Builders of 3U rack servers need an active CPU air cooler: a heat sink with its own fan, for one LGA4677 processor that works at full load day and night. Air in the case moves level, from front to rear, and memory modules stand on both sides.

A technician fits the cooler in a crowded server. It must not tip onto the socket's fine contacts before it is fastened, and no fastener may come loose into the case. The fan wears out first, so it must be replaceable alone and without tools.

The socket fixes these faces:
- Four M4 studs, 102 mm apart along the air and 61 mm across it. A spring on each pulls with 300 N. The service driver is a T30, set to 0.9 N m.
- A package of 77.5 x 56.5 mm, the long side along the air.
- A processor carrier whose hooks clip over a plate of 118 x 78 mm, 4 mm thick at its ends.
- Beside each stud, a catch, its underside about 2 mm below the lid's top face, that can hold a cooler down until it is fastened.

| Target or limit | Value |
|---|---|
| Heat, continuous | 350 W |
| Processor lid, in air of 35 °C | 85 °C at most |
| Height over the lid, left by the 3U case | 115 mm |
| Length along the air | 150 mm at most |
| Width, without the fan's lead | 105 mm at most |
| Mass | 800 g at most |
| Fan supply, four-pin PWM header | 12 V, 1 A at most |
| Finger force to secure it against tipping | 15 N at most |
| Shock in transit, fitted in the server | 20 g |
| Yearly number | 20,000 |

---

## 350 W with 50 K to spend

The lid may stand 50 K above the air, so the whole path may have 50/350 = 0.14 K/W. I plan on 17 l/s through the fins. That air warms by 350/(1.2 × 0.017 × 1005) = 17 K, which leaves 33 K for everything else.

The other load cases are 4 × 300 N from the studs, a 20 g shock on a fan that hangs on the fins, and a half-fitted cooler that wants to tip.

## Getting the heat up and the air through

| Choice | Alternative, at the brief's limits | Why it loses |
|---|---|---|
| Heat pipes with level fins | Aluminium fins rising from the base, 105 x 110 in plan, 105 high, a fifth solid | Mean drop up the fins is 350 × 0.105/(3 × 209 × 0.00231) = 25 K of the 33 |
| Heat pipes | Eight solid copper rods of 6 mm | 65 mm up to mid-stack costs 350 × 0.065/(390 × 0.000226) = 258 K |
| Fan in front | Fan on top | 38 mm of depth takes a third of the height, and it blows at the memory |
| One fan | A second one behind | 70 + 59 + 40 = 169 mm, over 150 |
| 80 mm fan | 60 mm fan | 0.56 of the area, so 3.2 times the dynamic pressure, and it misses part of the stack |
| 80 mm fan | 92 mm fan | 80 mm already covers the 78 mm stack; 92 fills all but 2 mm of the height above the nuts |
| Aluminium fins | Copper fins | 113 cm³ × 6.26 g/cm³ adds about 710 g |

So four U-shaped pipes of 6 mm lie in the base, and their eight legs carry 39 fins. Each leg takes 350/8 = 44 W. Whether a pipe pressed to 3.5 can feed two such legs isn't shown: its maker must confirm it, or the pipes must grow. The bends have a radius of 12, two diameters. The legs step 5 rearward, toward the middle of the fins.

## A contact face that bends flat

The pipes lie in the contact face itself; a copper plate below them would add mass and another solder joint. Each is rolled into a half-oval groove, 7.6 wide and 3.2 deep, soldered, and skimmed flush with the aluminium.

The base is 8 thick in the middle and 4 at the ends. Bays in both sides let the pipes rise and leave a neck 42 wide. The neck is weakest over an inner groove, where 5 mm remains. With the lid pressing evenly over 68 mm, the moment there is 600 × 44.25 − 17.6 × 27.25²/2 = 20,000 N mm. Over 42 × 5²/6 = 175 mm³ that makes 114 MPa, below the yield of 6063-T6, about 170. Should the lid bear only in the middle, it is 600 × 44.25/175 = 152 MPa, still below.

The studs pull at the ends and would bow a flat face away from the lid. The face is therefore convex by 0.2 between the steps, for the socket's load to flatten. Pressure film must show how evenly it then bears.

## Fins that space themselves

The fins are 0.4 thick at a pitch of 2, so 80% of the face is open. Together they offer about 0.54 m². Four hems under each fin stand on the next and set the pitch. Collars of 5.92 stretch over the 6 mm legs. Upturned flanges close both sides for 62 mm, past all the legs. Behind them the fins narrow, so that a driver has 7.5 mm all round the axis of each rear nut.

## A fan that comes off by hand

Thin fins hold no screw, and wire clips would be loose parts over a board. Instead a bracket is screwed to the fan and snaps onto the stack:
- A ledge on the top fin carries the weight.
- Two wedges under the lowest fin, with 0.4 of play, keep it down.
- Barbs 0.65 deep on two arms press behind teeth in the fins' front corners. Their 50° ramps let go at a pull.

I estimate 35 N to push it on, and about 37 N to pull it off one side first.

The blades run at a radius of 37.3, about 1.0 clear of the duct at the closest. Struts 7 deep and a ribbed seat hold the motor. By estimate it rocks at 119 Hz, against 75 Hz at 4,500 rpm.

## Four corners that can't tip or drop a nut

Each stud gets a plastic retainer that holds a nut and a bent wire. The nut's 8.8 flange sits under a lip with an 8.0 bore, and can rise 3 when the stud lifts it. The wire's bow swings 25° outward by finger, and its foot swings under the socket's catch. One leg climbs a ridge 0.9 high, which holds it in either place. The front bows stand in the room between the fan's two flanges.

## Pieces and processes at 20,000 a year

| Piece | Material | Process | What it asks of the shape |
|---|---|---|---|
| Base | 6063-T6, nickel plated so that solder wets | Extrude, saw, mill; skim after soldering | One section across the width, round inside corners |
| Fin | 1050-H14 strip | Progressive die | Collars rise 2.5 thicknesses at most |
| Bracket | PC V0 | Injection mould | Opening under the barbs, so no slide |
| Fan frame | PC V0 | Injection mould, two slides | Draft from the parting, walls near 1.5 |
| Impeller | PC V0 | Injection mould, then balanced | Blades that don't overlap along the axis |
| Retainers, left and right | PC V0 | Injection mould, one slide | Lip and barbs open along the pull |
| Latch wires, left and right | 301 spring steel, 1.5 | CNC wire forming | Inside radii of 1.5 diameters |
| Load nut | PPS-GF40 | Injection mould, tapped | Draft on sleeve and recess |

Bought: heat pipes, a 12 V 9 W motor with two ball bearings for continuous running, fan screws 5 x 8, plug and thermal grease.

## Order of assembly

1. Lay the pipes in the grooves with low-melting solder paste, roll them in and reflow. Sealed water pipes stand only low heat.
2. Press on the fins one by one, the first to a gauge, then skim the contact face.
3. Put a wire and a nut into each retainer, and snap it into the base, which shuts them in.
4. Bond the stator into the frame and the rotor into the impeller; balance the rotor and fit it. Lay the lead in its strut; the bracket then closes the channel at the rim.
5. Screw on the bracket, snap the fan onto the fins, fit the plug and print the grease.

## Check against the brief

| Target | Verdict |
|---|---|
| 350 W, lid at 85 °C | To be tested; estimate 0.12 K/W, so 77 °C |
| Height 115 | Met: 111, at the pipe tips |
| Length 150 | Met: 133, from fan to rear wire feet |
| Width 105 | Met: 91, at the fins |
| Mass 800 g | Met: 660 g |
| 12 V, 1 A | Met in running: 9/12 = 0.75 A; starting current to be asked of the motor's maker |
| Securing force 15 N | To be tested; estimate 5 to 7 N |
| Shock 20 g | To be tested; estimate about 25 g for the hems under the ledge. The pipes' soft bends, which carry fins and fan, have yet to be worked out |
| Stud load 300 N, nuts at 0.9 N m | Base met, 152 MPa at worst; nut thread and recess to be tested |
| Fan change without tools | To be tested for pull |
| Socket faces, captive nuts | Met: studs 102 x 61, plate 118 x 78 x 4, nut flange 8.8 under 8.0. The feet pass about 0.3 under the catches, a fit to be tried in the socket |
| 20,000 a year | Not shown: 39 × 20,000 = 780,000 fins are pressed on singly, and the time for that must be worked out |

Trade-offs I accept:
- The fan covers the front nuts, so it comes off before the cooler can be fitted or removed.
- Pulled straight, the fan needs about 73 N by estimate; the technician must free one side first.
- The fan screws have only 4 mm of flange to grip, 0.8 of their diameter. That stays open until a vibration test shows that none works loose.
- Until the nuts are fully tight, the convex face bears only in the middle.
- The retainers' snap legs are short and strain hard once, going in.

The retainers sit beside a processor that runs hot day and night, so they are PC, in a grade that is V-0 at 1 mm, the thickness of their snap legs. Plain PA6-GF30 misses V-0, and with flame retardant it breaks near 3%. Going in, a front leg bends by 0.5 over a length of 5.4, which strains it by 1.5 × 1.1 × 0.5/5.4² = 2.8%; PC yields only near 6%. That moulded legs survive going in is still to be tested before release.

design.py (build123d, millimetres) builds the pieces and their assembly, and ends with product, the parts list, where each made piece names the folder of its shop programs. Its other words: bodies: what moves as one, the first standing still; joins: how the copies of a body hold; joints: a tree, each at 0 in the pose drawn; holds_by: the pair that keeps a setting, or hand, or load; flexible: thin and springy; stops: copies that meet at the end of a range; cables: drawn only; order: each copy with the way it comes from, and how far; show: about six seconds of the product at work; bends: pressed aside as the other moves; part_of: the larger machine; yearly: how many are made in a year; spec: the ratings, loads, sizes and flows of such a product; turn: leaves its place by turning; tools: tool points with their payload.

FILE: design.py
"""3U active CPU air cooler for socket LGA4677: four heat pipes, 39 fins and an 80 mm fan. Air runs toward +x."""

from math import cos, pi, radians, sin, tan

from build123d import *


DRAFT = 0.6
LOW = (Align.CENTER, Align.CENTER, Align.MIN)

# Base; its own z = 0 is the underside of its ends, which the wires' feet hold above the floor
BASE_Z = 4
BASE_L, BASE_W, BASE_T = 118, 78, 8
SEAT_T, STEP_X, STEP_R = 4, 40, 1.2  # the hooks of the socket's processor carrier clip over these thin ends
CROWN = 0.2  # between the steps the contact face is convex, so that the socket's load bends it flat on the lid
NECK_W, BAY_FRONT, BAY_REAR, BAY_R = 42, -24.5, 30, 3.5
CORNER_X, CORNER_CUT, EAR_Y = 58, 4, 30.5
NOTCH_X, NOTCH_IN, NOTCH_OUT, NOTCH_R = 54, 18, 26.5, 2.5
STUD_X, STUD_Y, STUD_HOLE, STUD_MOUTH = 51, 30.5, 5, 6.4  # the four studs of the LGA4677 bolster plate
RELIEF_X, RELIEF_Y, RELIEF_W, RELIEF_DEPTH = 48.5, 34.2, 6, 2
SLOT_L, SLOT_W, COUNTERBORE, PEG_HOLE = 5.4, 2, 6, 2.2  # for the retainers' legs and pegs
GREASE_L, GREASE_T = 68, 0.1  # meets the lid of the LGA4677 package, 77.5 x 56.5

# Heat pipes; they bend at two diameters, and neighbours are turned end for end
PIPE_D, PIPE_PITCH, PIPE_COUNT, PIPE_AXIS = 6, 13.5, 4, 1
GROOVE_W, GROOVE_H, SOLDER_GAP = 7.6, 3.2, 0.03  # a pipe stands proud of its groove, is rolled in until it fills it, and is skimmed with the lands
LEG_Y, LEG_SHIFT, PIPE_R, PIPE_LEAN = 32.5, 5, 12, 18
PIPE_TOP, TIP_L, CONE_D, STUB_D, PINCH_R = 111, 6, 2.8, 3.6, 1.6
GROOVES = [(k - (PIPE_COUNT - 1) / 2) * PIPE_PITCH for k in range(PIPE_COUNT)]
LEGS = [(x + LEG_SHIFT, side * LEG_Y) for x in GROOVES for side in (1, -1)]

# Fins, pressed onto the pipes one by one; four hems under each set the pitch, and two flanges close the sides
FIN_Z, FIN_COUNT, FIN_PITCH, FIN_T = 31.5, 39, 2, 0.4
FIN_W, FIN_FRONT, FIN_REAR = 91, -30, 59
FLANGE_FRONT, FLANGE_REAR, FLANGE_H, FLANGE_CUT, FIN_BEND_R = -18.5, 43.5, 2.05, 1, 0.4
TOOTH_X, TOOTH_Y, GULLET_X, GULLET_Y = -26, 38.7, -20.5, 36.5
TONGUE_Y, DRIVER_R, TAB_X, TAB_Y = 21, 8, 55, 22.5
HEM_R, HEM_L = FIN_PITCH / 2, 1  # its flat leg stands on the fin below
HEMS = [(FIN_FRONT, TOOTH_X, TOOTH_Y - HEM_R), (TAB_X, FIN_REAR, TAB_Y - HEM_R)]
COLLAR_D = PIPE_D - 0.08  # the pipe stretches the soft collar, which then grips it all round
COLLAR_H = 1  # a die draws 2.5 thicknesses at most
STACK_TOP = FIN_Z + (FIN_COUNT - 1) * FIN_PITCH + FIN_T

# Fan; its own z runs forward from the rear flange. 80 square with holes at 71.5 is the standard face "fan 80"
FAN, FAN_DEPTH, FAN_HOLES, FAN_HOLE_D, FAN_CORNER_R, FAN_FLANGE, FAN_EDGE_R = 80, 38, 71.5, 4.4, 4, 4, 0.5
THROAT_R, MOUTH_FLAT, DUCT_R, DUCT_FROM, DUCT_TO = 38.2, 76.6, 39.9, 8, 28
INLET_R, INLET_L, OUTLET_R, OUTLET_L = 44.5, 8, 42, 5
RIB_X, RIB_T, RIB_TOP = 29.5, 1.5, 33
STRUT_T, STRUT_H, STRUT_OFFSET = 2.4, 7, 8  # deep struts and a ribbed seat keep the motor's rocking well above the running speed
MOTOR_SEAT_R, MOTOR_SEAT_T, RIM_T, SEAT_RIBS, SEAT_RIB_T = 18, 2.4, 1.5, 8, 1.4
TUBE_D, BOSS_D, BOSS_H, BOSS_CHAMFER, SHOULDER_H, GLUE_GAP = 10, 14, 8, 0.7, 1, 0.05  # tube and cup slide in and are bonded, so that the plastic bears no lasting strain
LEAD_D, LEAD_AT, LEAD_HOLE, CHANNEL_W, CHANNEL_H, CHANNEL_WALL = 1.2, 12, 3.2, 1.4, 5.2, 1.3  # the four wires lie edgewise in the lower strut
GRIPS, GRIP_R, GRIP_H = (22, 27, 32, 37), 1, 0.25  # round ribs on alternate sides of that channel hold them
HUB_R, HUB_T, HUB_FRONT, HUB_REAR, HUB_EDGE_R = 19, 1.4, 35, 8, 3
BLADES, BLADE_R, BLADE_T, BLADE_WRAP, BLADE_CAMBER, BLADE_PHASE = 7, 37.3, (3.2, 1.6), 42, 0.6, 146
BLADE_TIP_Z, BLADE_ROOT_Z, BLADE_REAR_Z = 35, 31.5, 14
MARK_R, MARK_DEPTH, MARK_AT, GATE_D = 2, 0.2, (11, -2.5), 1.8
CUP_D, CUP_H, CUP_EDGE, KNURL_L, KNURL_PITCH = 34, 20, 1.5, 5, 1.2
SHAFT_D, BOARD_R, BOARD_T, CORE_R, CORE_H, CORE_TOP, AIR_GAP = 3, 16, 1.2, 13.6, 16, 31, 0.4
SCREW_D, SCREW_L, SCREW_HEAD, SCREW_HOLE = 5, 8, 7, 5.3  # the usual fan screw, in the full depth of the standard flange

# Bracket: it hangs on the top fin by a ledge, and its two arms draw it against the fins' noses
BRACKET_W, BRACKET_H, BRACKET_T, BRACKET_R, WINDOW = 84, 86, 2, 6, 77.5
LIP_T, LIP_H, LIP_R, SIDE_LIP, TOP_LIP = 1.7, 3.5, 0.6, (54, 36), (62, 56)
ARM_L, ARM_ROOT, ARM_TIP, ARM_SKIN, ARM_TAPER, ARM_R, ARM_NOSE = 8, 32, 30, 1.2, 1, 4, 1
ARM_SLOTS, ARM_SLOT_W, ARM_SLOT_PITCH = 7, 1.4, 4
BARB, BARB_PRELOAD, BARB_RAMP, BARB_CREST = 0.65, 0.2, 50, 0.3  # the sloped barb is drawn into the fins' teeth; it presses, and lets go at a hand's pull
LEDGE_L, LEDGE_T, LEDGE_FLAT, LEDGE_TIP = 6, 1.6, 2, 0.5  # wedge-shaped, so that it finds the stack
KEEPER_X, KEEPER_W, KEEPER_PLAY = 28, 6, 0.4  # two more such wedges pass under the lowest fin
FAN_X, FAN_Z = FIN_FRONT - BRACKET_T, FIN_Z + 17 * FIN_PITCH + FIN_T / 2
BRACKET_TOP = STACK_TOP + LEDGE_T - FAN_Z
CREST_Z = FAN_X - TOOTH_X - (BARB - BARB_PRELOAD) / tan(radians(BARB_RAMP))
CATCH_Z = CREST_Z + (WINDOW / 2 - TOOTH_Y + BARB) / tan(radians(BARB_RAMP))
FAN_PLANE = Plane((FAN_X, 0, FAN_Z), x_dir=(0, -1, 0), z_dir=(-1, 0, 0))

# Corner hardware, about the stud on its seat: +x toward the base's end, +y toward its side
NUT_D, NUT_H, NUT_FLANGE_D, NUT_FLANGE_H, NUT_FLOAT = 7.6, 17, 8.8, 3, 3
NUT_THREAD, NUT_MOUTH = 4, 5  # M4 for the socket's stud, behind a cone that finds it
T30_A, T30_B, T30_DEPTH = 5.7, 4.1, 4.5  # six-lobe recess T30, ISO 10664
WIRE_D, WIRE_R, BOW_R, BOW_H, BOW_GAP, FOOT_L = 1.5, 3, 3, 23.2, 1, 5.2  # the bow clears a lifted nut; the foot hooks under a catch of the bolster plate
PIVOT_Y, PIVOT_Z, PIVOT_PLAY = -7, 0.85, 0.1  # the wire's straight middle runs under the retainer
LOCKED, SWING, BOW_PRELOAD = 36, 25, 4
CHEEK_OUT, CHEEK_IN, RETAINER_BACK, RETAINER_FRONT = 5.7, -6.7, -9.5, 6
RETAINER_H, FLOOR_T, NUT_PLAY, RETAINER_CUT = 8, 2, 0.2, 2.5
WALL_ENDS, STOP_T, STOP_FOOT, LUG_W, LUG_H = (0.3, 3), 1.6, 2.3, 7.6, 4.8
DETENT_AT, DETENT_H, CHEEK_RELIEF = 5.5, 0.9, 3  # a pointed ridge with flanks of 45 degrees fills the room between the leg's two places
POCKET_W, THIN_WALL = 6, 1.1
PEG_X, PEG_Y, PEG_D, PEG_L = 5.8, -1.3, 2, 3  # two pegs take the push on the bow, so that the barbs only hold down
SNAP_X, SNAP_W, SNAP_T, SNAP_NOSE, SNAP_PLAY, SLIT_W = -1, 3.2, 1, 1.6, 0.05, 1
SNAPS = [(RETAINER_FRONT, 1, 0.55, 3.3), (RETAINER_BACK, -1, 0.8, 6)]  # each leg's place, way, barb and height of its slits
ROOM_R, ROOM_H = NUT_FLANGE_D / 2 + NUT_PLAY, NUT_FLANGE_H + NUT_FLOAT
SNAP_GRIP = SEAT_T - RELIEF_DEPTH + 2 * SNAP_PLAY
SLOTS = [(STUD_X + SNAP_X, STUD_Y + y + way * (SNAP_PLAY - SLOT_W / 2)) for y, way, *_ in SNAPS]
BEND_ROOM = PIVOT_Z + WIRE_R + 0.4
WIRE_OUT, WIRE_IN = CHEEK_OUT + WIRE_D / 2, CHEEK_IN - WIRE_D / 2
LEG_DROP = BASE_Z + SEAT_T + PIVOT_Z - WIRE_D / 2
CORNERS = [(-1, -1), (1, 1), (1, -1), (-1, 1)]

PLUG, PLUG_AT, PLUG_PITCH = (12.8, 10.7, 4.9), (-15, 64, 0), 2.54  # four contacts and two key ribs for the motherboard's 4-pin fan header
LOOP_X, LOOP_R = 40, 8  # the lead, 200 long outside the fan, lies in a loop


def rounded(corners):
    """A face through corners (x, y, radius)."""
    with BuildSketch() as face:
        Polygon(*[c[:2] for c in corners], align=None)
        for x, y, radius in corners:
            if radius:
                fillet(face.vertices().sort_by_distance((x, y, 0))[0], radius)
    return face.sketch


def turned(*profile):
    """A solid of revolution about z, through points (r, z)."""
    with BuildPart() as solid:
        with BuildSketch(Plane.XZ):
            Polygon(*profile, align=None)
        revolve()
    return solid.part


def lean(depth):
    """What a drafted wall gives way over that depth."""
    return depth * tan(radians(DRAFT))


def crown(x):
    """How far the contact face stands below the base's ends."""
    return CROWN * (1 - (x / STEP_X) ** 2)


def crowned(length, skin=0):
    """The section of the crown over that length, with a skin under it."""
    half = length / 2
    with BuildSketch() as section:
        with BuildLine():
            ThreePointArc(*[(x, -crown(x) - skin) for x in (-half, 0, half)])
            Polyline((half, -crown(half) - skin), (half, 1), (-half, 1), (-half, -crown(half) - skin))
        make_face()
    return section.sketch


def base_section():
    """The extruded section (x, z, radius), without its crown and grooves."""
    half = [(BASE_L / 2, 0, 0), (BASE_L / 2, SEAT_T, 0), (STEP_X, SEAT_T, STEP_R), (STEP_X, BASE_T, STEP_R)]
    return half + [(-x, z, r) for x, z, r in reversed(half)]


def grooves():
    """The pipes' beds in the extruded section, open downward."""
    with BuildSketch() as beds, Locations(*[(x, -crown(x)) for x in GROOVES]):
        Ellipse(GROOVE_W / 2, GROOVE_H)
        Rectangle(GROOVE_W, GROOVE_H + 1, align=(Align.CENTER, Align.MAX))
    return beds.sketch


def base_end():
    """One end in plan; the other is the same, turned by 180 degrees."""
    end, side = BASE_L / 2, BASE_W / 2
    ear = [(end, NOTCH_IN, 0), (NOTCH_X, NOTCH_IN, NOTCH_R), (NOTCH_X, NOTCH_OUT, NOTCH_R), (end, NOTCH_OUT, 0), (end, EAR_Y, 0), (CORNER_X, EAR_Y + end - CORNER_X, NOTCH_R)]
    return [(CORNER_X - CORNER_CUT, -side, 0), (CORNER_X, CORNER_CUT - side, 0), *[(x, -y, r) for x, y, r in reversed(ear)], *ear, (CORNER_X, side, 0)]


def base_bay():
    """The opening in each side, through which the pipes rise."""
    return [(BAY_REAR, BASE_W / 2, 0), (BAY_REAR, NECK_W / 2, BAY_R), (BAY_FRONT, NECK_W / 2, BAY_R), (BAY_FRONT, BASE_W / 2, 0)]


def make_base():
    with BuildPart() as base:
        with BuildSketch(Plane.XZ):
            add(rounded(base_section()))
            add(crowned(2 * STEP_X))
            add(grooves(), mode=Mode.SUBTRACT)
        extrude(amount=BASE_W / 2, both=True)
        with BuildSketch():
            add(rounded(base_end() + base_bay() + [(-x, -y, r) for x, y, r in base_end()] + [(x, -y, r) for x, y, r in reversed(base_bay())]))
            with GridLocations(2 * STUD_X, 2 * STUD_Y, 2, 2):
                Circle(STUD_HOLE / 2, mode=Mode.SUBTRACT)
            with GridLocations(2 * STUD_X, 2 * (STUD_Y + PEG_Y), 2, 2), GridLocations(2 * PEG_X, 0, 2, 1):
                Circle(PEG_HOLE / 2, mode=Mode.SUBTRACT)
            for x, y in SLOTS:
                with GridLocations(2 * x, 2 * y, 2, 2):
                    SlotOverall(SLOT_L, SLOT_W, mode=Mode.SUBTRACT)
        extrude(amount=BASE_T, both=True, mode=Mode.INTERSECT)
        with GridLocations(2 * STUD_X, 2 * STUD_Y, 2, 2):
            Cone(STUD_MOUTH / 2, 0, STUD_MOUTH / 2, align=LOW, mode=Mode.SUBTRACT)
        with BuildSketch():
            with GridLocations(BASE_L, 2 * RELIEF_Y, 2, 2):
                SlotCenterToCenter(BASE_L - 2 * RELIEF_X, RELIEF_W)
            with GridLocations(2 * SLOTS[1][0], 2 * SLOTS[1][1], 2, 2):
                Circle(COUNTERBORE / 2)
        extrude(amount=RELIEF_DEPTH, mode=Mode.SUBTRACT)
    return base.part


def make_heat_pipe(cone_side):
    """A U whose bends lean rearward. Its run is drawn as rolled in and skimmed, half an oval that fills its groove, and grows round in the bends."""
    slant = Vector(sin(radians(PIPE_LEAN)), 0, cos(radians(PIPE_LEAN)))
    knee = Vector(0, LEG_Y, PIPE_AXIS) + slant * PIPE_R
    upright = Vector(LEG_SHIFT, LEG_Y, knee.Z + (LEG_SHIFT - knee.X) / tan(radians(PIPE_LEAN / 2)))
    bend = TangentArc((0, LEG_Y - PIPE_R, PIPE_AXIS), knee, tangent=(0, 1, 0))
    r, neck = PIPE_D / 2, PIPE_TOP - TIP_L
    with BuildPart() as pipe:
        for along, flat in ((0, 1), (0.1, 0.9), (0.25, 0.5), (0.4, 0.1), (0.5, 0)):
            at, way = bend @ along, bend % along
            with BuildSketch(Plane(at, x_dir=Vector(1, 0, 0) - way * way.X, z_dir=way)) as section, Locations((0, flat * PIPE_AXIS)):
                if flat:
                    Ellipse(r + flat * (GROOVE_W / 2 - SOLDER_GAP - r), r + flat * (GROOVE_H - SOLDER_GAP - r))
                else:
                    Circle(r)
        loft()
        split(bisect_by=Plane.XY)
        oval = pipe.faces().filter_by(Axis.Y)[0]
        with BuildLine():
            TangentArc(at, knee, tangent=way)
            TangentArc(knee, upright, tangent=slant)
            Line(upright, (LEG_SHIFT, LEG_Y, neck))
        sweep(section.sketch)
        mirror(about=Plane.XZ)
        extrude(oval, 2 * (LEG_Y - PIPE_R))
        with Locations((LEG_SHIFT, cone_side * LEG_Y, neck)):
            add(turned((0, 0), (r, 0), (r, 1), (CONE_D / 2, TIP_L), (0, TIP_L)))
        with Locations((LEG_SHIFT, -cone_side * LEG_Y, neck)):
            add(turned((0, 0), (r, 0), (STUB_D / 2, 1), (STUB_D / 2, TIP_L), (0, TIP_L)))
        fillet(pipe.edges().group_by(Axis.Z)[-1], 1.2)
        with Locations((LEG_SHIFT, -cone_side * (LEG_Y - STUB_D / 2), PIPE_TOP - PINCH_R)):
            Sphere(PINCH_R, mode=Mode.SUBTRACT)
    return pipe.part


def fin_side(edge, hem=0):
    """The fin's outline from nose to tail on the +y side, out to y = edge and that far past the start of the hems. The tooth takes the bracket's barb; the round bay lets the driver reach the rear nut."""
    tooth, tab = (y + hem for *_, y in HEMS)
    return [(FIN_FRONT, tooth, 0), (TOOTH_X, tooth, 0), (TOOTH_X, GULLET_Y, 0.5), (GULLET_X, GULLET_Y, 1.5), (FLANGE_FRONT, FIN_W / 2 - 1.5, 0.5), (FLANGE_FRONT, edge, 0),
            (FLANGE_REAR, edge, 0), (FLANGE_REAR, TONGUE_Y, DRIVER_R), (TAB_X, TONGUE_Y, 0.4), (TAB_X, tab, 0), (FIN_REAR, tab, 0)]


def make_fin():
    side = fin_side(FIN_W / 2)
    with BuildPart() as fin:
        with BuildSketch(Plane.YZ):
            with Locations((0, FLANGE_H)):
                RectangleRounded(FIN_W, 2 * FLANGE_H, FIN_BEND_R + FIN_T)
                RectangleRounded(FIN_W - 2 * FIN_T, 2 * (FLANGE_H - FIN_T), FIN_BEND_R, mode=Mode.SUBTRACT)
            Rectangle(FIN_W, 2 * FLANGE_H, mode=Mode.INTERSECT)
        extrude(amount=FIN_REAR, both=True)
        with BuildSketch():
            add(rounded([(x, -y, r) for x, y, r in side] + side[::-1]))
        extrude(amount=FLANGE_H, mode=Mode.INTERSECT)
        chamfer(fin.edges().filter_by(Axis.Y).group_by(Axis.Z)[-1].group_by(Axis.X)[-1], FLANGE_CUT)
        for front, rear, y in HEMS:
            with BuildSketch(Plane.YZ.offset(front)):
                with Locations((y - HEM_L, FIN_T - HEM_R)):
                    SlotCenterToCenter(2 * HEM_L, 2 * HEM_R)
                    SlotCenterToCenter(2 * HEM_L, 2 * (HEM_R - FIN_T), mode=Mode.SUBTRACT)
                    Rectangle(FIN_W, FIN_W, align=(Align.MIN, Align.CENTER), mode=Mode.INTERSECT)
                mirror(about=Plane.YZ)
            extrude(amount=rear - front)
        with Locations(*LEGS):
            Cylinder((COLLAR_D + FIN_T) / 2, FIN_T + COLLAR_H, align=LOW)
            Hole(COLLAR_D / 2)
    return fin.part


def fan_outside():
    """Flanges, duct and corner ribs, still solid; drafted along y for two slides."""
    half = FAN / 2
    side = [(half - lean(half), -half, FAN_CORNER_R), (half, 0, 0), (half - lean(half), half, FAN_CORNER_R)]
    with BuildPart() as outside:
        for face, way in ((0, 1), (FAN_DEPTH, -1)):
            with BuildSketch(Plane.YZ):
                rim = face + way * FAN_FLANGE
                Polygon((-half, face), (half, face), (half, rim), (0, rim + way * lean(half)), (-half, rim), align=None)
            extrude(amount=half, both=True)
        add(turned((0, 1), (OUTLET_R + RIM_T, 1), (OUTLET_R + RIM_T, FAN_FLANGE - 0.5), (DUCT_R, DUCT_FROM), (DUCT_R, DUCT_TO),
                   (INLET_R, FAN_DEPTH - FAN_FLANGE + 0.5), (INLET_R, FAN_DEPTH - 1), (0, FAN_DEPTH - 1)))
        with BuildSketch():
            for x in (-RIB_X, RIB_X):
                root = RIB_T / 2 + lean(RIB_TOP)
                Polygon((x - RIB_T / 2, -RIB_TOP), (x + RIB_T / 2, -RIB_TOP), (x + root, 0), (x + RIB_T / 2, RIB_TOP), (x - RIB_T / 2, RIB_TOP), (x - root, 0), align=None)
        extrude(amount=FAN_DEPTH)
        with BuildSketch():
            add(rounded(side + [(-x, -y, r) for x, y, r in side]))
        extrude(amount=FAN_DEPTH, mode=Mode.INTERSECT)
        fillet(outside.edges().group_by(Axis.Z)[-1], FAN_EDGE_R)
    return outside.part


def fan_bore():
    """The way of the air: it flares toward the corners at both ends."""
    throat = FAN_DEPTH - INLET_L
    with BuildPart() as bore:
        with BuildSketch(Plane.XY.offset(OUTLET_L)) as waist:
            Rectangle(MOUTH_FLAT, MOUTH_FLAT)
        extrude(waist.sketch, FAN_DEPTH - OUTLET_L, taper=-DRAFT)
        extrude(waist.sketch, OUTLET_L, dir=(0, 0, -1), taper=-DRAFT)
        add(turned((0, 0), (OUTLET_R, 0), (THROAT_R, OUTLET_L), (THROAT_R + lean(throat - OUTLET_L), throat), (INLET_R, FAN_DEPTH), (0, FAN_DEPTH)), mode=Mode.INTERSECT)
    return bore.part


def motor_seat():
    return turned((0, 0), (MOTOR_SEAT_R - lean(OUTLET_L), 0), (MOTOR_SEAT_R, OUTLET_L), (MOTOR_SEAT_R - lean(STRUT_H - OUTLET_L), STRUT_H), (0, STRUT_H))


def lead_way():
    """A hole in the motor seat, and the channel from there down the lower strut and through the rim, where the bracket closes it."""
    with BuildPart() as way:
        with BuildSketch(), Locations((-STRUT_OFFSET, -LEAD_AT)):
            Circle(LEAD_HOLE / 2)
            Rectangle(CHANNEL_W, FAN / 2 - LEAD_AT + 1, align=(Align.CENTER, Align.MAX))
        extrude(amount=CHANNEL_H, taper=DRAFT)
        with Locations(*[(-STRUT_OFFSET + (-1) ** k * (CHANNEL_W / 2 + GRIP_R - GRIP_H), -y) for k, y in enumerate(GRIPS)]):
            Cone(GRIP_R, GRIP_R + lean(CHANNEL_H), CHANNEL_H, align=LOW, mode=Mode.SUBTRACT)
    return way.part

def make_fan_frame():
    reach, seat = MOUTH_FLAT / 2 + 0.3, TUBE_D / 2 + GLUE_GAP
    with BuildPart() as frame:
        add(fan_outside())
        add(fan_bore(), mode=Mode.SUBTRACT)
        with BuildSketch(Plane.XY.offset(OUTLET_L)) as struts:
            with PolarLocations(0, 4), Locations((0, -STRUT_OFFSET)):
                Rectangle(reach, STRUT_T, align=(Align.MIN, Align.CENTER))
            with Locations((-STRUT_OFFSET, 0)):
                Rectangle(CHANNEL_W + 2 * CHANNEL_WALL, reach, align=(Align.CENTER, Align.MAX))
            Circle(MOTOR_SEAT_R - RIM_T / 2, mode=Mode.SUBTRACT)
        extrude(amount=-OUTLET_L, taper=DRAFT)
        extrude(struts.sketch, STRUT_H - OUTLET_L, taper=DRAFT)
        add(motor_seat())
        with BuildSketch(Plane.XY.offset(STRUT_H)):
            Circle(MOTOR_SEAT_R - RIM_T)
            Circle(BOSS_D / 2, mode=Mode.SUBTRACT)
            with PolarLocations(0, SEAT_RIBS // 2, angular_range=180):
                Rectangle(2 * MOTOR_SEAT_R, SEAT_RIB_T, mode=Mode.SUBTRACT)
        extrude(amount=MOTOR_SEAT_T - STRUT_H, taper=DRAFT, mode=Mode.SUBTRACT)
        Cylinder(BOSS_D / 2, BOSS_H, align=LOW)
        add(turned((0, 0), (seat + BOSS_CHAMFER, 0), (seat, BOSS_CHAMFER), (seat, BOSS_H - BOSS_CHAMFER), (seat + BOSS_CHAMFER, BOSS_H), (0, BOSS_H)), mode=Mode.SUBTRACT)
        with GridLocations(FAN_HOLES, FAN_HOLES, 2, 2):
            hole, mouth = FAN_HOLE_D / 2, FAN_HOLE_D / 2 + 2 * lean(FAN_FLANGE)
            add(turned((0, 0), (mouth, 0), (hole, FAN_FLANGE + 0.1), (hole, FAN_DEPTH - FAN_FLANGE - 0.1), (mouth, FAN_DEPTH), (0, FAN_DEPTH)), mode=Mode.SUBTRACT)
        add(lead_way(), mode=Mode.SUBTRACT)
    return frame.part


def blade_stations():
    """Plane and thickness from a blade's leading to its trailing edge; it steepens as it runs back."""
    for s in (0, 0.25, 0.5, 0.75, 1):
        plane = Plane.XY.offset(BLADE_TIP_Z + s * (BLADE_REAR_Z - BLADE_TIP_Z))
        yield plane.rotated((0, 0, -BLADE_WRAP * s * (1 + BLADE_CAMBER * (1 - s)))), BLADE_T[0] + s * (BLADE_T[1] - BLADE_T[0])


def blade_room(reach):
    """What the blades sweep, out to that radius: the leading edge falls back toward the hub."""
    rise = (BLADE_TIP_Z - BLADE_ROOT_Z) / (BLADE_R + 1 - HUB_R)
    return turned((0, 0), (reach, 0), (reach, BLADE_ROOT_Z + rise * (reach - HUB_R)), (0, BLADE_ROOT_Z - rise * HUB_R))


def blade_shadow():
    """The wedge behind a blade, which the mould's rear half forms."""
    inner, outer = HUB_R - 1, BLADE_R + 5
    with BuildPart() as wedge:
        for plane, _ in blade_stations():
            land = BLADE_T[0] / 2 + 0.1 + lean(BLADE_TIP_Z - plane.origin.Z)
            with BuildSketch(plane):
                Polygon((inner, 0), (outer, 0), *[plane.to_local_coords(Vector(r, land, plane.origin.Z)) for r in (outer, inner)], align=None)
        loft()
        add(blade_room(outer + 1), mode=Mode.INTERSECT)
    return wedge.part


def hub_room():
    """The seat of the rotor's drawn cup, with the cup's own slight taper. The skirt behind the cup takes the balancing putty."""
    seat, top = CUP_D / 2 + GLUE_GAP, HUB_FRONT - HUB_T
    return turned((0, HUB_REAR), (seat + lean(top - CUP_EDGE - HUB_REAR), HUB_REAR), (seat, top - CUP_EDGE), (seat - CUP_EDGE, top), (0, top))


def make_impeller():
    with BuildPart() as blade:
        for plane, thickness in blade_stations():
            with BuildSketch(plane), Locations((HUB_R - 1.2, 0)):
                Rectangle(BLADE_R - HUB_R + 3, thickness, align=(Align.MIN, Align.CENTER))
        loft()
        add(blade_room(BLADE_R), mode=Mode.INTERSECT)
    with BuildPart() as impeller:
        # The hub is drafted forward before the blades and rearward behind them
        with Locations((0, 0, BLADE_REAR_Z)):
            Cone(HUB_R + 2 * lean(HUB_FRONT - BLADE_REAR_Z), HUB_R, HUB_FRONT - BLADE_REAR_Z, align=LOW)
        fillet(impeller.edges().sort_by(Axis.Z)[-1], HUB_EDGE_R)
        with PolarLocations(0, BLADES, BLADE_PHASE):
            add(blade_shadow(), mode=Mode.SUBTRACT)
        with Locations((0, 0, HUB_REAR)):
            Cone(HUB_R - 2 * lean(HUB_FRONT - HUB_REAR), HUB_R - 2 * lean(HUB_EDGE_R), HUB_FRONT - HUB_EDGE_R - HUB_REAR, align=LOW)
        with PolarLocations(0, BLADES, BLADE_PHASE):
            add(blade.part)
        add(hub_room(), mode=Mode.SUBTRACT)
        with BuildSketch(Plane.XY.offset(HUB_FRONT)):
            with Locations((0, 0), MARK_AT):
                Circle(MARK_R)
            Circle(GATE_D / 2, mode=Mode.SUBTRACT)
        extrude(amount=-MARK_DEPTH, mode=Mode.SUBTRACT)
    return impeller.part


def knurl(crest, z):
    """The grooves of a straight knurl from z forward; they key the adhesive."""
    with BuildPart() as cuts:
        with BuildSketch(Plane.XY.offset(z)), PolarLocations(crest, round(2 * pi * crest / KNURL_PITCH)):
            Rectangle(KNURL_PITCH / 2, KNURL_PITCH / 2, rotation=45)
        extrude(amount=KNURL_L)
    return cuts.part


def make_motor_stator():
    """Knurled bearing tube with a lead-in and a shoulder; two ball bearings, driver board and wound core"""
    bore, tube, boss, board, core = SHAFT_D / 2 + 0.05, TUBE_D / 2, BOSS_D / 2, BOSS_H + SHOULDER_H, CORE_TOP - CORE_H
    stator = turned((bore, 0), (tube - BOSS_CHAMFER, 0), (tube, BOSS_CHAMFER), (tube, BOSS_H), (boss, BOSS_H), (boss, board), (BOARD_R, board),
                    (BOARD_R, board + BOARD_T), (boss, board + BOARD_T), (boss, core), (CORE_R, core), (CORE_R, CORE_TOP), (bore, CORE_TOP))
    return stator - knurl(tube, (BOSS_H - KNURL_L) / 2)


def make_motor_rotor():
    """Steel cup with a knurled rim, magnet ring and shaft"""
    shaft, magnet, cup, top, edge = SHAFT_D / 2, CORE_R + AIR_GAP, CUP_D / 2, HUB_FRONT - HUB_T, CUP_EDGE + 0.1
    rim = cup + lean(CUP_H - CUP_EDGE)
    rotor = turned((0, 2), (shaft, 2), (shaft, CORE_TOP + AIR_GAP), (magnet, CORE_TOP + AIR_GAP), (magnet, top - CUP_H), (rim, top - CUP_H), (cup, top - edge), (cup - edge, top), (0, top))
    return rotor - knurl(rim, top - CUP_H)


def make_fan_screw():
    """Countersunk and thread-forming, with a cross recess; the head's face is z = 0."""
    r, head = SCREW_D / 2, SCREW_HEAD / 2
    with BuildPart() as screw:
        add(turned((0, 0), (0, -SCREW_L), (r - 0.8, -SCREW_L), (r, 1.5 - SCREW_L), (r, r - head), (head, 0)))
        with BuildSketch():
            Rectangle(4, 1)
            Rectangle(1, 4)
        extrude(amount=-2, mode=Mode.SUBTRACT)
    return screw.part


def barb_room():
    """The inside of an arm (x, z), from the plate's back down the ramp to the barb's crest."""
    return [(WINDOW / 2 + lean(-BRACKET_T - CATCH_Z), -BRACKET_T), (WINDOW / 2, CATCH_Z), (TOOTH_Y - BARB, CREST_Z)]


def ledge(y, way, width, taper=DRAFT):
    """A wedge behind the plate: it bears at the height y, and its back lies that way."""
    section = [(0, 0), (lean(LEDGE_FLAT), LEDGE_FLAT), (LEDGE_T - LEDGE_TIP, LEDGE_L), (LEDGE_T - lean(LEDGE_L), LEDGE_L), (LEDGE_T, 0)]
    with BuildPart() as wedge:
        with BuildSketch(Plane.YZ):
            Polygon(*[(y + way * a, -BRACKET_T - b) for a, b in section], align=None)
        extrude(amount=width / 2, both=True)
        with BuildSketch(Plane.XY.offset(-BRACKET_T)):
            Rectangle(width, 2 * BRACKET_H)
        extrude(amount=-LEDGE_L, taper=taper, mode=Mode.INTERSECT)
    return wedge.part


def make_bracket():
    inner, edge, back = WINDOW / 2, BRACKET_W / 2, -BRACKET_T
    mouth, tip = barb_room()[0][0], back - ARM_L
    with BuildPart() as arm:
        with BuildSketch(Plane.XZ):
            Polygon(*barb_room(), (TOOTH_Y - BARB, CREST_Z - BARB_CREST), (inner + 0.2, tip + ARM_NOSE), (inner + 0.2 + ARM_NOSE, tip), (edge - ARM_TAPER, tip), (edge, back), align=None)
        extrude(amount=ARM_ROOT, both=True)
        with BuildSketch(Plane.YZ):
            side = [(ARM_TIP / 2, tip, 0), (ARM_ROOT / 2, back, ARM_R), (ARM_ROOT, back, 0), (ARM_ROOT, 0, 0)]
            add(rounded(side + [(-y, z, r) for y, z, r in reversed(side)]))
        extrude(amount=edge, mode=Mode.INTERSECT)
        with BuildSketch(Plane.XY.offset(back)), Locations((inner + ARM_SKIN + 0.1, 0)), GridLocations(0, ARM_SLOT_PITCH, 1, ARM_SLOTS):
            Rectangle(5, ARM_SLOT_W, align=(Align.MIN, Align.CENTER))
        extrude(amount=-ARM_L, taper=-DRAFT, mode=Mode.SUBTRACT)
        # The ribs' bevelled noses run on past the skin, and find the teeth
        with Locations((inner, 0, tip)), GridLocations(0, ARM_SLOT_PITCH, 1, ARM_SLOTS):
            Box(5, ARM_SLOT_W + 2 * lean(ARM_L), ARM_NOSE, align=LOW, mode=Mode.SUBTRACT)
    with BuildPart() as bracket:
        with BuildSketch():
            with Locations((0, BRACKET_TOP - BRACKET_H / 2)):
                RectangleRounded(BRACKET_W, BRACKET_H, BRACKET_R)
            with BuildSketch(mode=Mode.SUBTRACT):
                Circle(OUTLET_R + 0.3)
                Rectangle(2 * mouth, WINDOW, mode=Mode.INTERSECT)
        extrude(amount=back)
        for angle, reach, (root, crest) in ((0, edge, SIDE_LIP), (180, edge, SIDE_LIP), (90, BRACKET_TOP, TOP_LIP)):
            for height, length in ((0, root), (LIP_H, crest)):
                with BuildSketch(Plane.XY.offset(height)), PolarLocations(reach - LIP_T / 2, 1, angle):
                    Rectangle(LIP_T - 2 * lean(height), length)
            loft()
        fillet(bracket.edges().group_by(Axis.Z)[-1], LIP_R)
        with PolarLocations(0, 2):
            add(arm.part)
        add(ledge(STACK_TOP - FAN_Z, 1, BRACKET_W - 2 * BRACKET_R, 45))
        with GridLocations(2 * KEEPER_X, 0, 2, 1):
            add(ledge(FIN_Z - KEEPER_PLAY - FAN_Z, -1, KEEPER_W))
        with Locations(Plane((0, 0, back), z_dir=(0, 0, -1))), GridLocations(FAN_HOLES, FAN_HOLES, 2, 2):
            CounterSinkHole(SCREW_HOLE / 2, SCREW_HEAD / 2, BRACKET_T, 90)
    return bracket.part


def make_load_nut(bore=(NUT_THREAD, NUT_THREAD)):
    top, floor = NUT_D / 2 - lean(NUT_H - NUT_FLANGE_H), NUT_H - T30_DEPTH
    with BuildPart() as nut:
        add(turned((bore[0] / 2, (NUT_MOUTH - bore[0]) / 2), (NUT_MOUTH / 2, 0), (NUT_FLANGE_D / 2, 0), (NUT_FLANGE_D / 2, NUT_FLANGE_H), (NUT_D / 2, NUT_FLANGE_H),
                   (top, NUT_H), (T30_A / 2 + 0.1, NUT_H), (T30_B / 2 - 0.1, NUT_H - 1.2), (bore[1] / 2, floor)))
        with BuildSketch(Plane.XY.offset(floor)):
            Circle(T30_A / 2)
            with PolarLocations(T30_B / 2 + 1, 6):
                Circle(1, mode=Mode.SUBTRACT)
        extrude(amount=T30_DEPTH, taper=-DRAFT, mode=Mode.SUBTRACT)
    return nut.part


def wire_place(angle, radius, aside=0):
    """(y, z) at that radius along a leg of the bow which leans outward by that angle."""
    a = radians(angle)
    return PIVOT_Y + radius * sin(a) + aside * cos(a), PIVOT_Z + radius * cos(a) - aside * sin(a)


def retainer_outside():
    """Wall round the nut, floor and lug, still solid. Each leg of the bow swings in a vee between two stops; the free one climbs over a ridge, while its tip stays in the vee's root."""
    inner, outer, open_angle, middle = CHEEK_IN - STOP_T, CHEEK_OUT + STOP_FOOT, LOCKED - SWING, radians(LOCKED - SWING / 2)
    with BuildPart() as outside:
        with BuildSketch():
            Polygon((inner, RETAINER_BACK), (outer, RETAINER_BACK), (outer, WALL_ENDS[0]), (0, WALL_ENDS[0]), (0, WALL_ENDS[1]), (inner, WALL_ENDS[1]), align=None)
        extrude(amount=RETAINER_H, taper=DRAFT)
        chamfer(outside.edges().group_by(Axis.Z)[-1].sort_by(Axis.Y)[0], 1.5)
        split(bisect_by=Plane((outer, 0, FLOOR_T), z_dir=(FLOOR_T - RETAINER_H, 0, STOP_T - STOP_FOOT)))
        for cheek, way, slope in ((CHEEK_OUT, 1, 0), (CHEEK_IN, -1, -tan(radians(CHEEK_RELIEF)))):
            with BuildSketch(Plane((cheek + slope * BEND_ROOM, 0, 0), x_dir=(0, 1, 0), z_dir=(1, 0, slope))):
                Polygon(wire_place(open_angle, -1, -WIRE_D / 2), wire_place(LOCKED, -1, WIRE_D / 2), wire_place(LOCKED, BOW_H, WIRE_D / 2), wire_place(open_angle, BOW_H, -WIRE_D / 2), align=None)
            extrude(amount=2 * way * STOP_T, mode=Mode.SUBTRACT)
        with BuildSketch(Plane((CHEEK_OUT, *wire_place(LOCKED - SWING / 2, DETENT_AT)), x_dir=(1, 0, 0), z_dir=(0, sin(middle), cos(middle)))):
            Polygon((0, -DETENT_H), (DETENT_H, 0), (0, DETENT_H), align=None)
        extrude(amount=DETENT_AT)
        split(bisect_by=Plane.XY.offset(RETAINER_H), keep=Keep.BOTTOM)
        with BuildSketch():
            Polygon((CHEEK_IN, 0), (CHEEK_OUT, 0), (CHEEK_OUT, RETAINER_FRONT - RETAINER_CUT), (CHEEK_OUT - RETAINER_CUT, RETAINER_FRONT), (CHEEK_IN, RETAINER_FRONT), align=None)
        extrude(amount=FLOOR_T, taper=DRAFT)
        with BuildSketch(), Locations((SNAP_X, RETAINER_FRONT)):
            Rectangle(LUG_W, THIN_WALL, align=(Align.CENTER, Align.MAX))
        extrude(amount=LUG_H, taper=DRAFT)
    return outside.part


def nut_room():
    """The nut comes in from below, and floats up until its flange meets the lip."""
    return turned((0, 0), (ROOM_R + 2 * lean(ROOM_H), 0), (ROOM_R, ROOM_H), (NUT_D / 2 + NUT_PLAY, ROOM_H), (NUT_D / 2 + NUT_PLAY, RETAINER_H), (0, RETAINER_H))


def make_retainer(hand=1):
    groove = WIRE_D + 2 * PIVOT_PLAY
    with BuildPart() as retainer:
        add(retainer_outside())
        add(nut_room(), mode=Mode.SUBTRACT)
        with BuildSketch(), Locations((SNAP_X, RETAINER_BACK + THIN_WALL)):
            Rectangle(POCKET_W, -ROOM_R - RETAINER_BACK - 2 * THIN_WALL, align=(Align.CENTER, Align.MIN))
        extrude(amount=ROOM_H, taper=DRAFT, mode=Mode.SUBTRACT)
        # The wire's bearing, which the base closes, and room for its two bends
        with BuildSketch(Plane.YZ), Locations((PIVOT_Y, 0)):
            SlotCenterToCenter(2 * PIVOT_Z, groove, rotation=90)
        extrude(amount=-WIRE_IN + 1, both=True, mode=Mode.SUBTRACT)
        for x, height in ((WIRE_IN, BEND_ROOM), (WIRE_OUT, PIVOT_Z + 0.3)):
            with BuildSketch(), Locations((x, PIVOT_Y + 0.5)):
                Rectangle(2 * WIRE_R - 0.6, 2 * groove)
            extrude(amount=height, taper=DRAFT, mode=Mode.SUBTRACT)
        # Two barbed legs, freed by slits
        for y, way, barb, slit in SNAPS:
            with BuildSketch(), Locations((SNAP_X, y - way * SNAP_T)), GridLocations(SNAP_W + SLIT_W, 0, 2, 1):
                Rectangle(SLIT_W, 3 * SNAP_T)
            extrude(amount=slit, taper=DRAFT, mode=Mode.SUBTRACT)
            with BuildSketch(Plane.YZ.offset(SNAP_X)):
                tip = -SNAP_GRIP - SNAP_NOSE
                leg = [(0, 0), (-SNAP_T, 0), (lean(-tip) - SNAP_T, tip), (-0.3, tip), (barb, -SNAP_GRIP - 0.4), (barb, -SNAP_GRIP), (0, -SNAP_GRIP)]
                Polygon(*[(y + way * a, z) for a, z in leg], align=None)
            extrude(amount=SNAP_W / 2, both=True)
        with Locations((0, PEG_Y)), GridLocations(2 * PEG_X, 0, 2, 1):
            add(turned((0, 0), (0, -PEG_L), (PEG_D / 4, -PEG_L), (PEG_D / 2 - lean(PEG_L), 0.8 - PEG_L), (PEG_D / 2, 0)))
    return retainer.part if hand == 1 else retainer.part.mirror(Plane.XZ)


def wire_corners(hand=1):
    """Foot, lower leg, pivot, and the bow, whose free leg springs over the detent; drawn latched."""
    foot, pivot = (PIVOT_Y, PIVOT_Z - LEG_DROP), (PIVOT_Y, PIVOT_Z)
    bar, end = wire_place(LOCKED, BOW_H), wire_place(LOCKED, BOW_GAP)
    path = [(WIRE_OUT + FOOT_L, foot), (WIRE_OUT, foot), (WIRE_OUT, pivot), (WIRE_IN, pivot), (WIRE_IN, bar), (WIRE_OUT, bar), (WIRE_OUT, end)]
    return [Vector(x, hand * y, z) for x, (y, z) in path], [WIRE_R, WIRE_R, WIRE_R, BOW_R, BOW_R]


def make_wire(hand=1):
    corners, radii = wire_corners(hand)
    with BuildPart() as wire:
        with BuildLine():
            at = corners[0]
            for before, corner, after, radius in zip(corners, corners[1:], corners[2:], radii):
                way_in, way_out = (corner - before).normalized(), (after - corner).normalized()
                Line(at, corner - way_in * radius)
                at = corner + way_out * radius
                TangentArc(corner - way_in * radius, at, tangent=way_in)
            Line(at, corners[-1])
        with BuildSketch(Plane(corners[0], z_dir=(-1, 0, 0))):
            Circle(WIRE_D / 2)
        sweep()
    return wire.part


def make_grease():
    with BuildPart() as grease:
        with BuildSketch(Plane.XZ):
            add(crowned(GREASE_L, GREASE_T))
            add(crowned(2 * STEP_X), mode=Mode.SUBTRACT)
        extrude(amount=NECK_W / 2, both=True)
    return grease.part


def make_plug():
    with BuildPart() as plug:
        Box(*PLUG, align=LOW)
        with Locations((0, -PLUG_PITCH / 2, PLUG[2])), GridLocations(0, 2.5 * PLUG_PITCH, 1, 2):
            Box(PLUG[0], 0.8, 1, align=LOW)
        with Locations((-PLUG[0] / 2, 0, PLUG[2] / 2)), GridLocations(0, PLUG_PITCH, 1, 4):
            Box(7, 1, 1, align=(Align.MIN, Align.CENTER, Align.CENTER), mode=Mode.SUBTRACT)
    return plug.part


def corner(sx, sy):
    return Location((sx * STUD_X, sy * STUD_Y, BASE_Z + SEAT_T), (0, 0, 90 - 90 * sx))


if __name__ == "__main__":
    fan = FAN_PLANE.location
    fin, nut, screw = make_fin(), make_load_nut(), make_fan_screw()
    pipe_a, pipe_b = make_heat_pipe(-1), make_heat_pipe(1)
    left_retainer, right_retainer, left_wire, right_wire = make_retainer(1), make_retainer(-1), make_wire(1), make_wire(-1)
    assembly = Compound(children=[
        Pos(0, 0, BASE_Z) * make_base(),  # Base-1
        *[Pos(x, 0, BASE_Z - crown(x)) * pipe_a for x in GROOVES[0::2]],  # Heat pipe A
        *[Pos(x, 0, BASE_Z - crown(x)) * pipe_b for x in GROOVES[1::2]],  # Heat pipe B
        *[Pos(0, 0, FIN_Z + k * FIN_PITCH) * fin for k in range(FIN_COUNT)],  # Fin
        Pos(0, 0, BASE_Z) * make_grease(),  # Thermal grease-1
        *[corner(*c) * left_retainer for c in CORNERS[:2]],  # Left retainer
        *[corner(*c) * right_retainer for c in CORNERS[2:]],  # Right retainer
        *[corner(*c) * left_wire for c in CORNERS[:2]],  # Left latch wire
        *[corner(*c) * right_wire for c in CORNERS[2:]],  # Right latch wire
        *[corner(*c) * nut for c in CORNERS],  # Load nut
        fan * make_bracket(),  # Bracket-1
        fan * make_fan_frame(),  # Fan frame-1
        fan * make_impeller(),  # Impeller-1
        fan * make_motor_stator(),  # Fan motor stator-1
        fan * make_motor_rotor(),  # Fan motor rotor-1
        *[fan * hole * Pos(0, 0, -BRACKET_T) * Rot(180, 0, 0) * screw for hole in GridLocations(FAN_HOLES, FAN_HOLES, 2, 2)],  # Fan screw
        Pos(PLUG_AT) * make_plug(),  # Fan plug-1
    ])

PIPES = [f"Heat pipe {kind}-{k}" for k in (1, 2) for kind in "AB"]
FINS = [f"Fin-{k + 1}" for k in range(FIN_COUNT)]

RETAINERS = [f"{hand} retainer-{k}" for hand in ("Left", "Right") for k in (1, 2)]
WIRES = [f"{hand} latch wire-{k}" for hand in ("Left", "Right") for k in (1, 2)]
NUTS = [f"Load nut-{k + 1}" for k in range(4)]
SCREWS = [f"Fan screw-{k + 1}" for k in range(4)]
MOTOR = "fan motor for fan 80 x 38, 12 V 9 W PWM, 4500 rpm, 77 CFM 130 Pa, two ball bearings"  # flow and pressure are those of the whole fan
HEAT_PIPE = {"bought": "heat pipe 6 x 275, wall 0.4, sintered wick, bent, run pressed to 3.5 high", "material": "copper", "finish": "copper", "grams": 26}  # drawn solid, without wick and water
UP, DOWN, FRONT, REAR, SIDE = [0, 0, 1], [0, 0, -1], [-1, 0, 0], [1, 0, 0], [0, 1, 0]


def lead(k):
    """One of the fan's four wires: from the driver board, down the lower strut and out under the frame to the plug."""
    aside, contact = (k - 1.5) * LEAD_D, PLUG_AT[1] - (k - 1.5) * PLUG_PITCH
    x, bottom, loop = FAN_X - CHANNEL_H / 2 - aside, FAN_Z - FAN / 2, PLUG_AT[1] - LOOP_R
    return {"d": LEAD_D, "finish": "black plastic", "through": [
        ["frame", [FAN_X - BOSS_H - SHOULDER_H, STRUT_OFFSET + (k % 2 - 0.5) * LEAD_D, FAN_Z - LEAD_AT - (k // 2 - 0.5) * LEAD_D], REAR],
        ["frame", [x, STRUT_OFFSET, FAN_Z - BOARD_R], DOWN], ["frame", [x, STRUT_OFFSET, bottom - 4], DOWN],
        ["frame", [x, 20, BASE_Z + BASE_T + 2], SIDE], ["frame", [x, BASE_W / 2, BASE_Z + BASE_T + 1.5], SIDE],
        ["frame", [0, loop - LOOP_R + aside, LEAD_D], REAR], ["frame", [LOOP_X, loop - LOOP_R + aside, LEAD_D], REAR],
        ["frame", [LOOP_X + LOOP_R - aside, loop, LEAD_D], SIDE], ["frame", [LOOP_X, loop + LOOP_R - aside, LEAD_D], FRONT],
        ["frame", [PLUG_AT[0] + PLUG[0] / 2, contact, PLUG[2] / 2], FRONT]]}


product = {
    "name": "3U active CPU air cooler",
    "yearly": 20000,
    "part_of": "rack server",  # studs, load springs and processor carrier count as the socket's
    "pieces": {
        "Base": {"folder": "base", "material": "aluminium 6063-T6", "finish": "nickel"},
        "Fin": {"folder": "fin", "material": "aluminium 1050-H14", "finish": "aluminium"},
        "Bracket": {"folder": "bracket", "material": "PC V0", "finish": "black plastic"},
        "Fan frame": {"folder": "fan_frame", "material": "PC V0", "finish": "#45423f plastic"},
        "Impeller": {"folder": "impeller", "material": "PC V0", "finish": "#57514b plastic"},
        "Left retainer": {"folder": "left_retainer", "material": "PC V0", "finish": "black plastic"},
        "Right retainer": {"folder": "right_retainer", "material": "PC V0", "finish": "black plastic"},
        "Left latch wire": {"folder": "left_latch_wire", "material": "stainless spring steel 301", "finish": "stainless steel", "flexible": True},
        "Right latch wire": {"folder": "right_latch_wire", "material": "stainless spring steel 301", "finish": "stainless steel", "flexible": True},
        "Load nut": {"folder": "load_nut", "material": "PPS-GF40", "finish": "#a39782 plastic",
                     "threads": [{"male": False, "d": NUT_THREAD, "pitch": 0.7, "from": [0, 0, 0], "to": [0, 0, NUT_H - T30_DEPTH]}]},
        "Heat pipe A": HEAT_PIPE,
        "Heat pipe B": HEAT_PIPE,
        "Thermal grease": {"bought": "thermal grease 6 W/mK, printed 0.1 thick", "material": "silicone", "finish": "grey paint", "grams": 0.7},
        "Fan motor stator": {"bought": MOTOR, "material": "steel", "finish": "brass", "grams": 55},
        "Fan motor rotor": {"bought": MOTOR, "material": "steel", "finish": "zinc steel", "grams": 35},
        "Fan screw": {"bought": "countersunk self-tapping fan screw 5 x 8", "material": "steel", "finish": "blackened steel", "grams": 1.3,
                      "threads": [{"male": True, "d": SCREW_D, "pitch": -1.6, "from": [0, 0, -1.5], "to": [0, 0, -SCREW_L]}]},
        "Fan plug": {"bought": "4-pin fan plug 2.54, 12 V", "material": "PA6", "finish": "black plastic", "grams": 1},
    },
    "bodies": {"frame": ["Base-1"], "rotor": ["Impeller-1", "Fan motor rotor-1"],
               **{f"latch {k + 1}": [wire] for k, wire in enumerate(WIRES)}, **{f"nut {k + 1}": [nut] for k, nut in enumerate(NUTS)}},
    "joins": [
        *[[pipe, "Base-1", "solder"] for pipe in PIPES],  # low-melting paste, spread in the open grooves
        *[[pipe, fin, "press"] for fin in FINS for pipe in PIPES],
        *[[retainer, "Base-1", "snap"] for retainer in RETAINERS],
        *[["Bracket-1", fin, "snap"] for fin in FINS[10:26]],  # the fins that the barbs span
        ["Fan motor stator-1", "Fan frame-1", "glue"],  # epoxy, which also fills the seat's rear chamfer and locks the tube against its shoulder
        ["Fan motor rotor-1", "Impeller-1", "glue"],  # epoxy
        ["Thermal grease-1", "Base-1", "glue"],  # it clings to lands and pipes, and never sets
    ],
    "joints": [
        {"name": "fan", "type": "hinge", "on": "frame", "moves": "rotor", "at": [FAN_X, 0, FAN_Z], "axis": FRONT},
        *[{"name": f"latch {k + 1}", "type": "hinge", "on": "frame", "moves": f"latch {k + 1}", "at": [sx * STUD_X, sy * (STUD_Y + PIVOT_Y), BASE_Z + SEAT_T + PIVOT_Z],
           "axis": [sy, 0, 0], "range": [0, SWING], "holds_by": [WIRES[k], RETAINERS[k]]} for k, (sx, sy) in enumerate(CORNERS)],
        *[{"name": f"nut {k + 1}", "type": "turn-slide", "on": "frame", "moves": f"nut {k + 1}", "at": [sx * STUD_X, sy * STUD_Y, BASE_Z + SEAT_T],
           "axis": UP, "range": [0, NUT_FLOAT]} for k, (sx, sy) in enumerate(CORNERS)],  # in the server a stud lifts it
    ],
    "stops": [stop for k in range(4) for stop in (
        {"joint": f"latch {k + 1}", "at": 0, "between": [WIRES[k], RETAINERS[k]]},
        {"joint": f"latch {k + 1}", "at": SWING, "between": [WIRES[k], RETAINERS[k]]},
        {"joint": f"nut {k + 1}.slide", "at": 0, "between": [NUTS[k], "Base-1"]},
        {"joint": f"nut {k + 1}.slide", "at": NUT_FLOAT, "between": [NUTS[k], RETAINERS[k]]})],
    "bends": [[wire, retainer] for wire, retainer in zip(WIRES, RETAINERS)],
    "cables": [lead(k) for k in range(4)],
    "order": [
        {"put": ["Base-1"]},
        {"put": PIPES, "from": DOWN, "travel": PIPE_TOP + 5},  # they are rolled flush with the lands, and reflowed
        *[{"put": [name], "from": UP, "travel": 90} for name in FINS],  # the first is pressed to a gauge on the base, each next one onto its hems; the contact face's last skim follows
        *[step for k, (sx, sy) in enumerate(CORNERS) for step in (
            {"group": f"corner {k + 1}", "steps": [
                {"put": [RETAINERS[k]]},
                # It is hooked in askew, fixed leg first, and the free leg is sprung over its stop
                {"put": [WIRES[k]], "turn": {"at": [sx * STUD_X, sy * (STUD_Y + PIVOT_Y), BASE_Z + SEAT_T + PIVOT_Z], "axis": [sy, 0, 0], "angle": SWING}, "path": [[0, 0, -5.5], [0, -20 * sy, 0]]},
                {"put": [NUTS[k]], "from": DOWN, "travel": 25}]},
            {"put": [f"@corner {k + 1}"], "path": [[0, 0, 4], [25 * sx, 0, 0]]})],
        {"group": "fan", "steps": [
            {"put": ["Fan frame-1"]},
            {"put": ["Fan motor stator-1"], "from": FRONT, "travel": 45},
            # Bonded aside, then balanced with putty to grade G6.3; the motor's own clip holds the shaft
            {"group": "rotor", "steps": [{"put": ["Fan motor rotor-1"]}, {"put": ["Impeller-1"], "from": FRONT, "travel": 40}]},
            {"put": ["@rotor"], "from": FRONT, "travel": 45},
            {"put": ["Bracket-1"], "from": REAR, "travel": 15},
            {"put": SCREWS, "from": REAR, "travel": 20}]},
        {"put": ["@fan"], "path": [[-7.2, 0, 0], [0, 0, 100]]},
        {"put": ["Fan plug-1"], "from": FRONT, "travel": 20},
        {"put": ["Thermal grease-1"], "from": DOWN, "travel": 10},
    ],
    "show": [
        {"move": {f"latch {k + 1}": SWING for k in range(4)}, "seconds": 0.7},
        {"move": {f"latch {k + 1}": 0 for k in range(4)}, "seconds": 0.7},
        {"move": {f"nut {k + 1}.turn": -720 for k in range(4)}, "seconds": 1.2},
        {"move": {"fan": 2880}, "seconds": 3.5, "steady": True},
    ],
    "spec": {
        "size": [133, None, 115], "grams": 660, "volts": 12, "watts": 9,
        "mates": [["Fan frame-1", "fan 80"], ["Bracket-1", "fan 80 seat"], ["Load nut-1", "M4"]],
        # The fan is first unplugged and pulled off, since it covers the front nuts, and all four latches are swung
        "swap": {"pull": UP, "grip": "Fin-20", "release": "latch 1", "tools": True, "undo": NUTS},
        "air": {"in": FRONT, "watts": 350, "rise": 17},
        "loads": [{"on": nut, "newtons": 300, "way": DOWN} for nut in NUTS],  # the pull of the socket's springs
    },
}
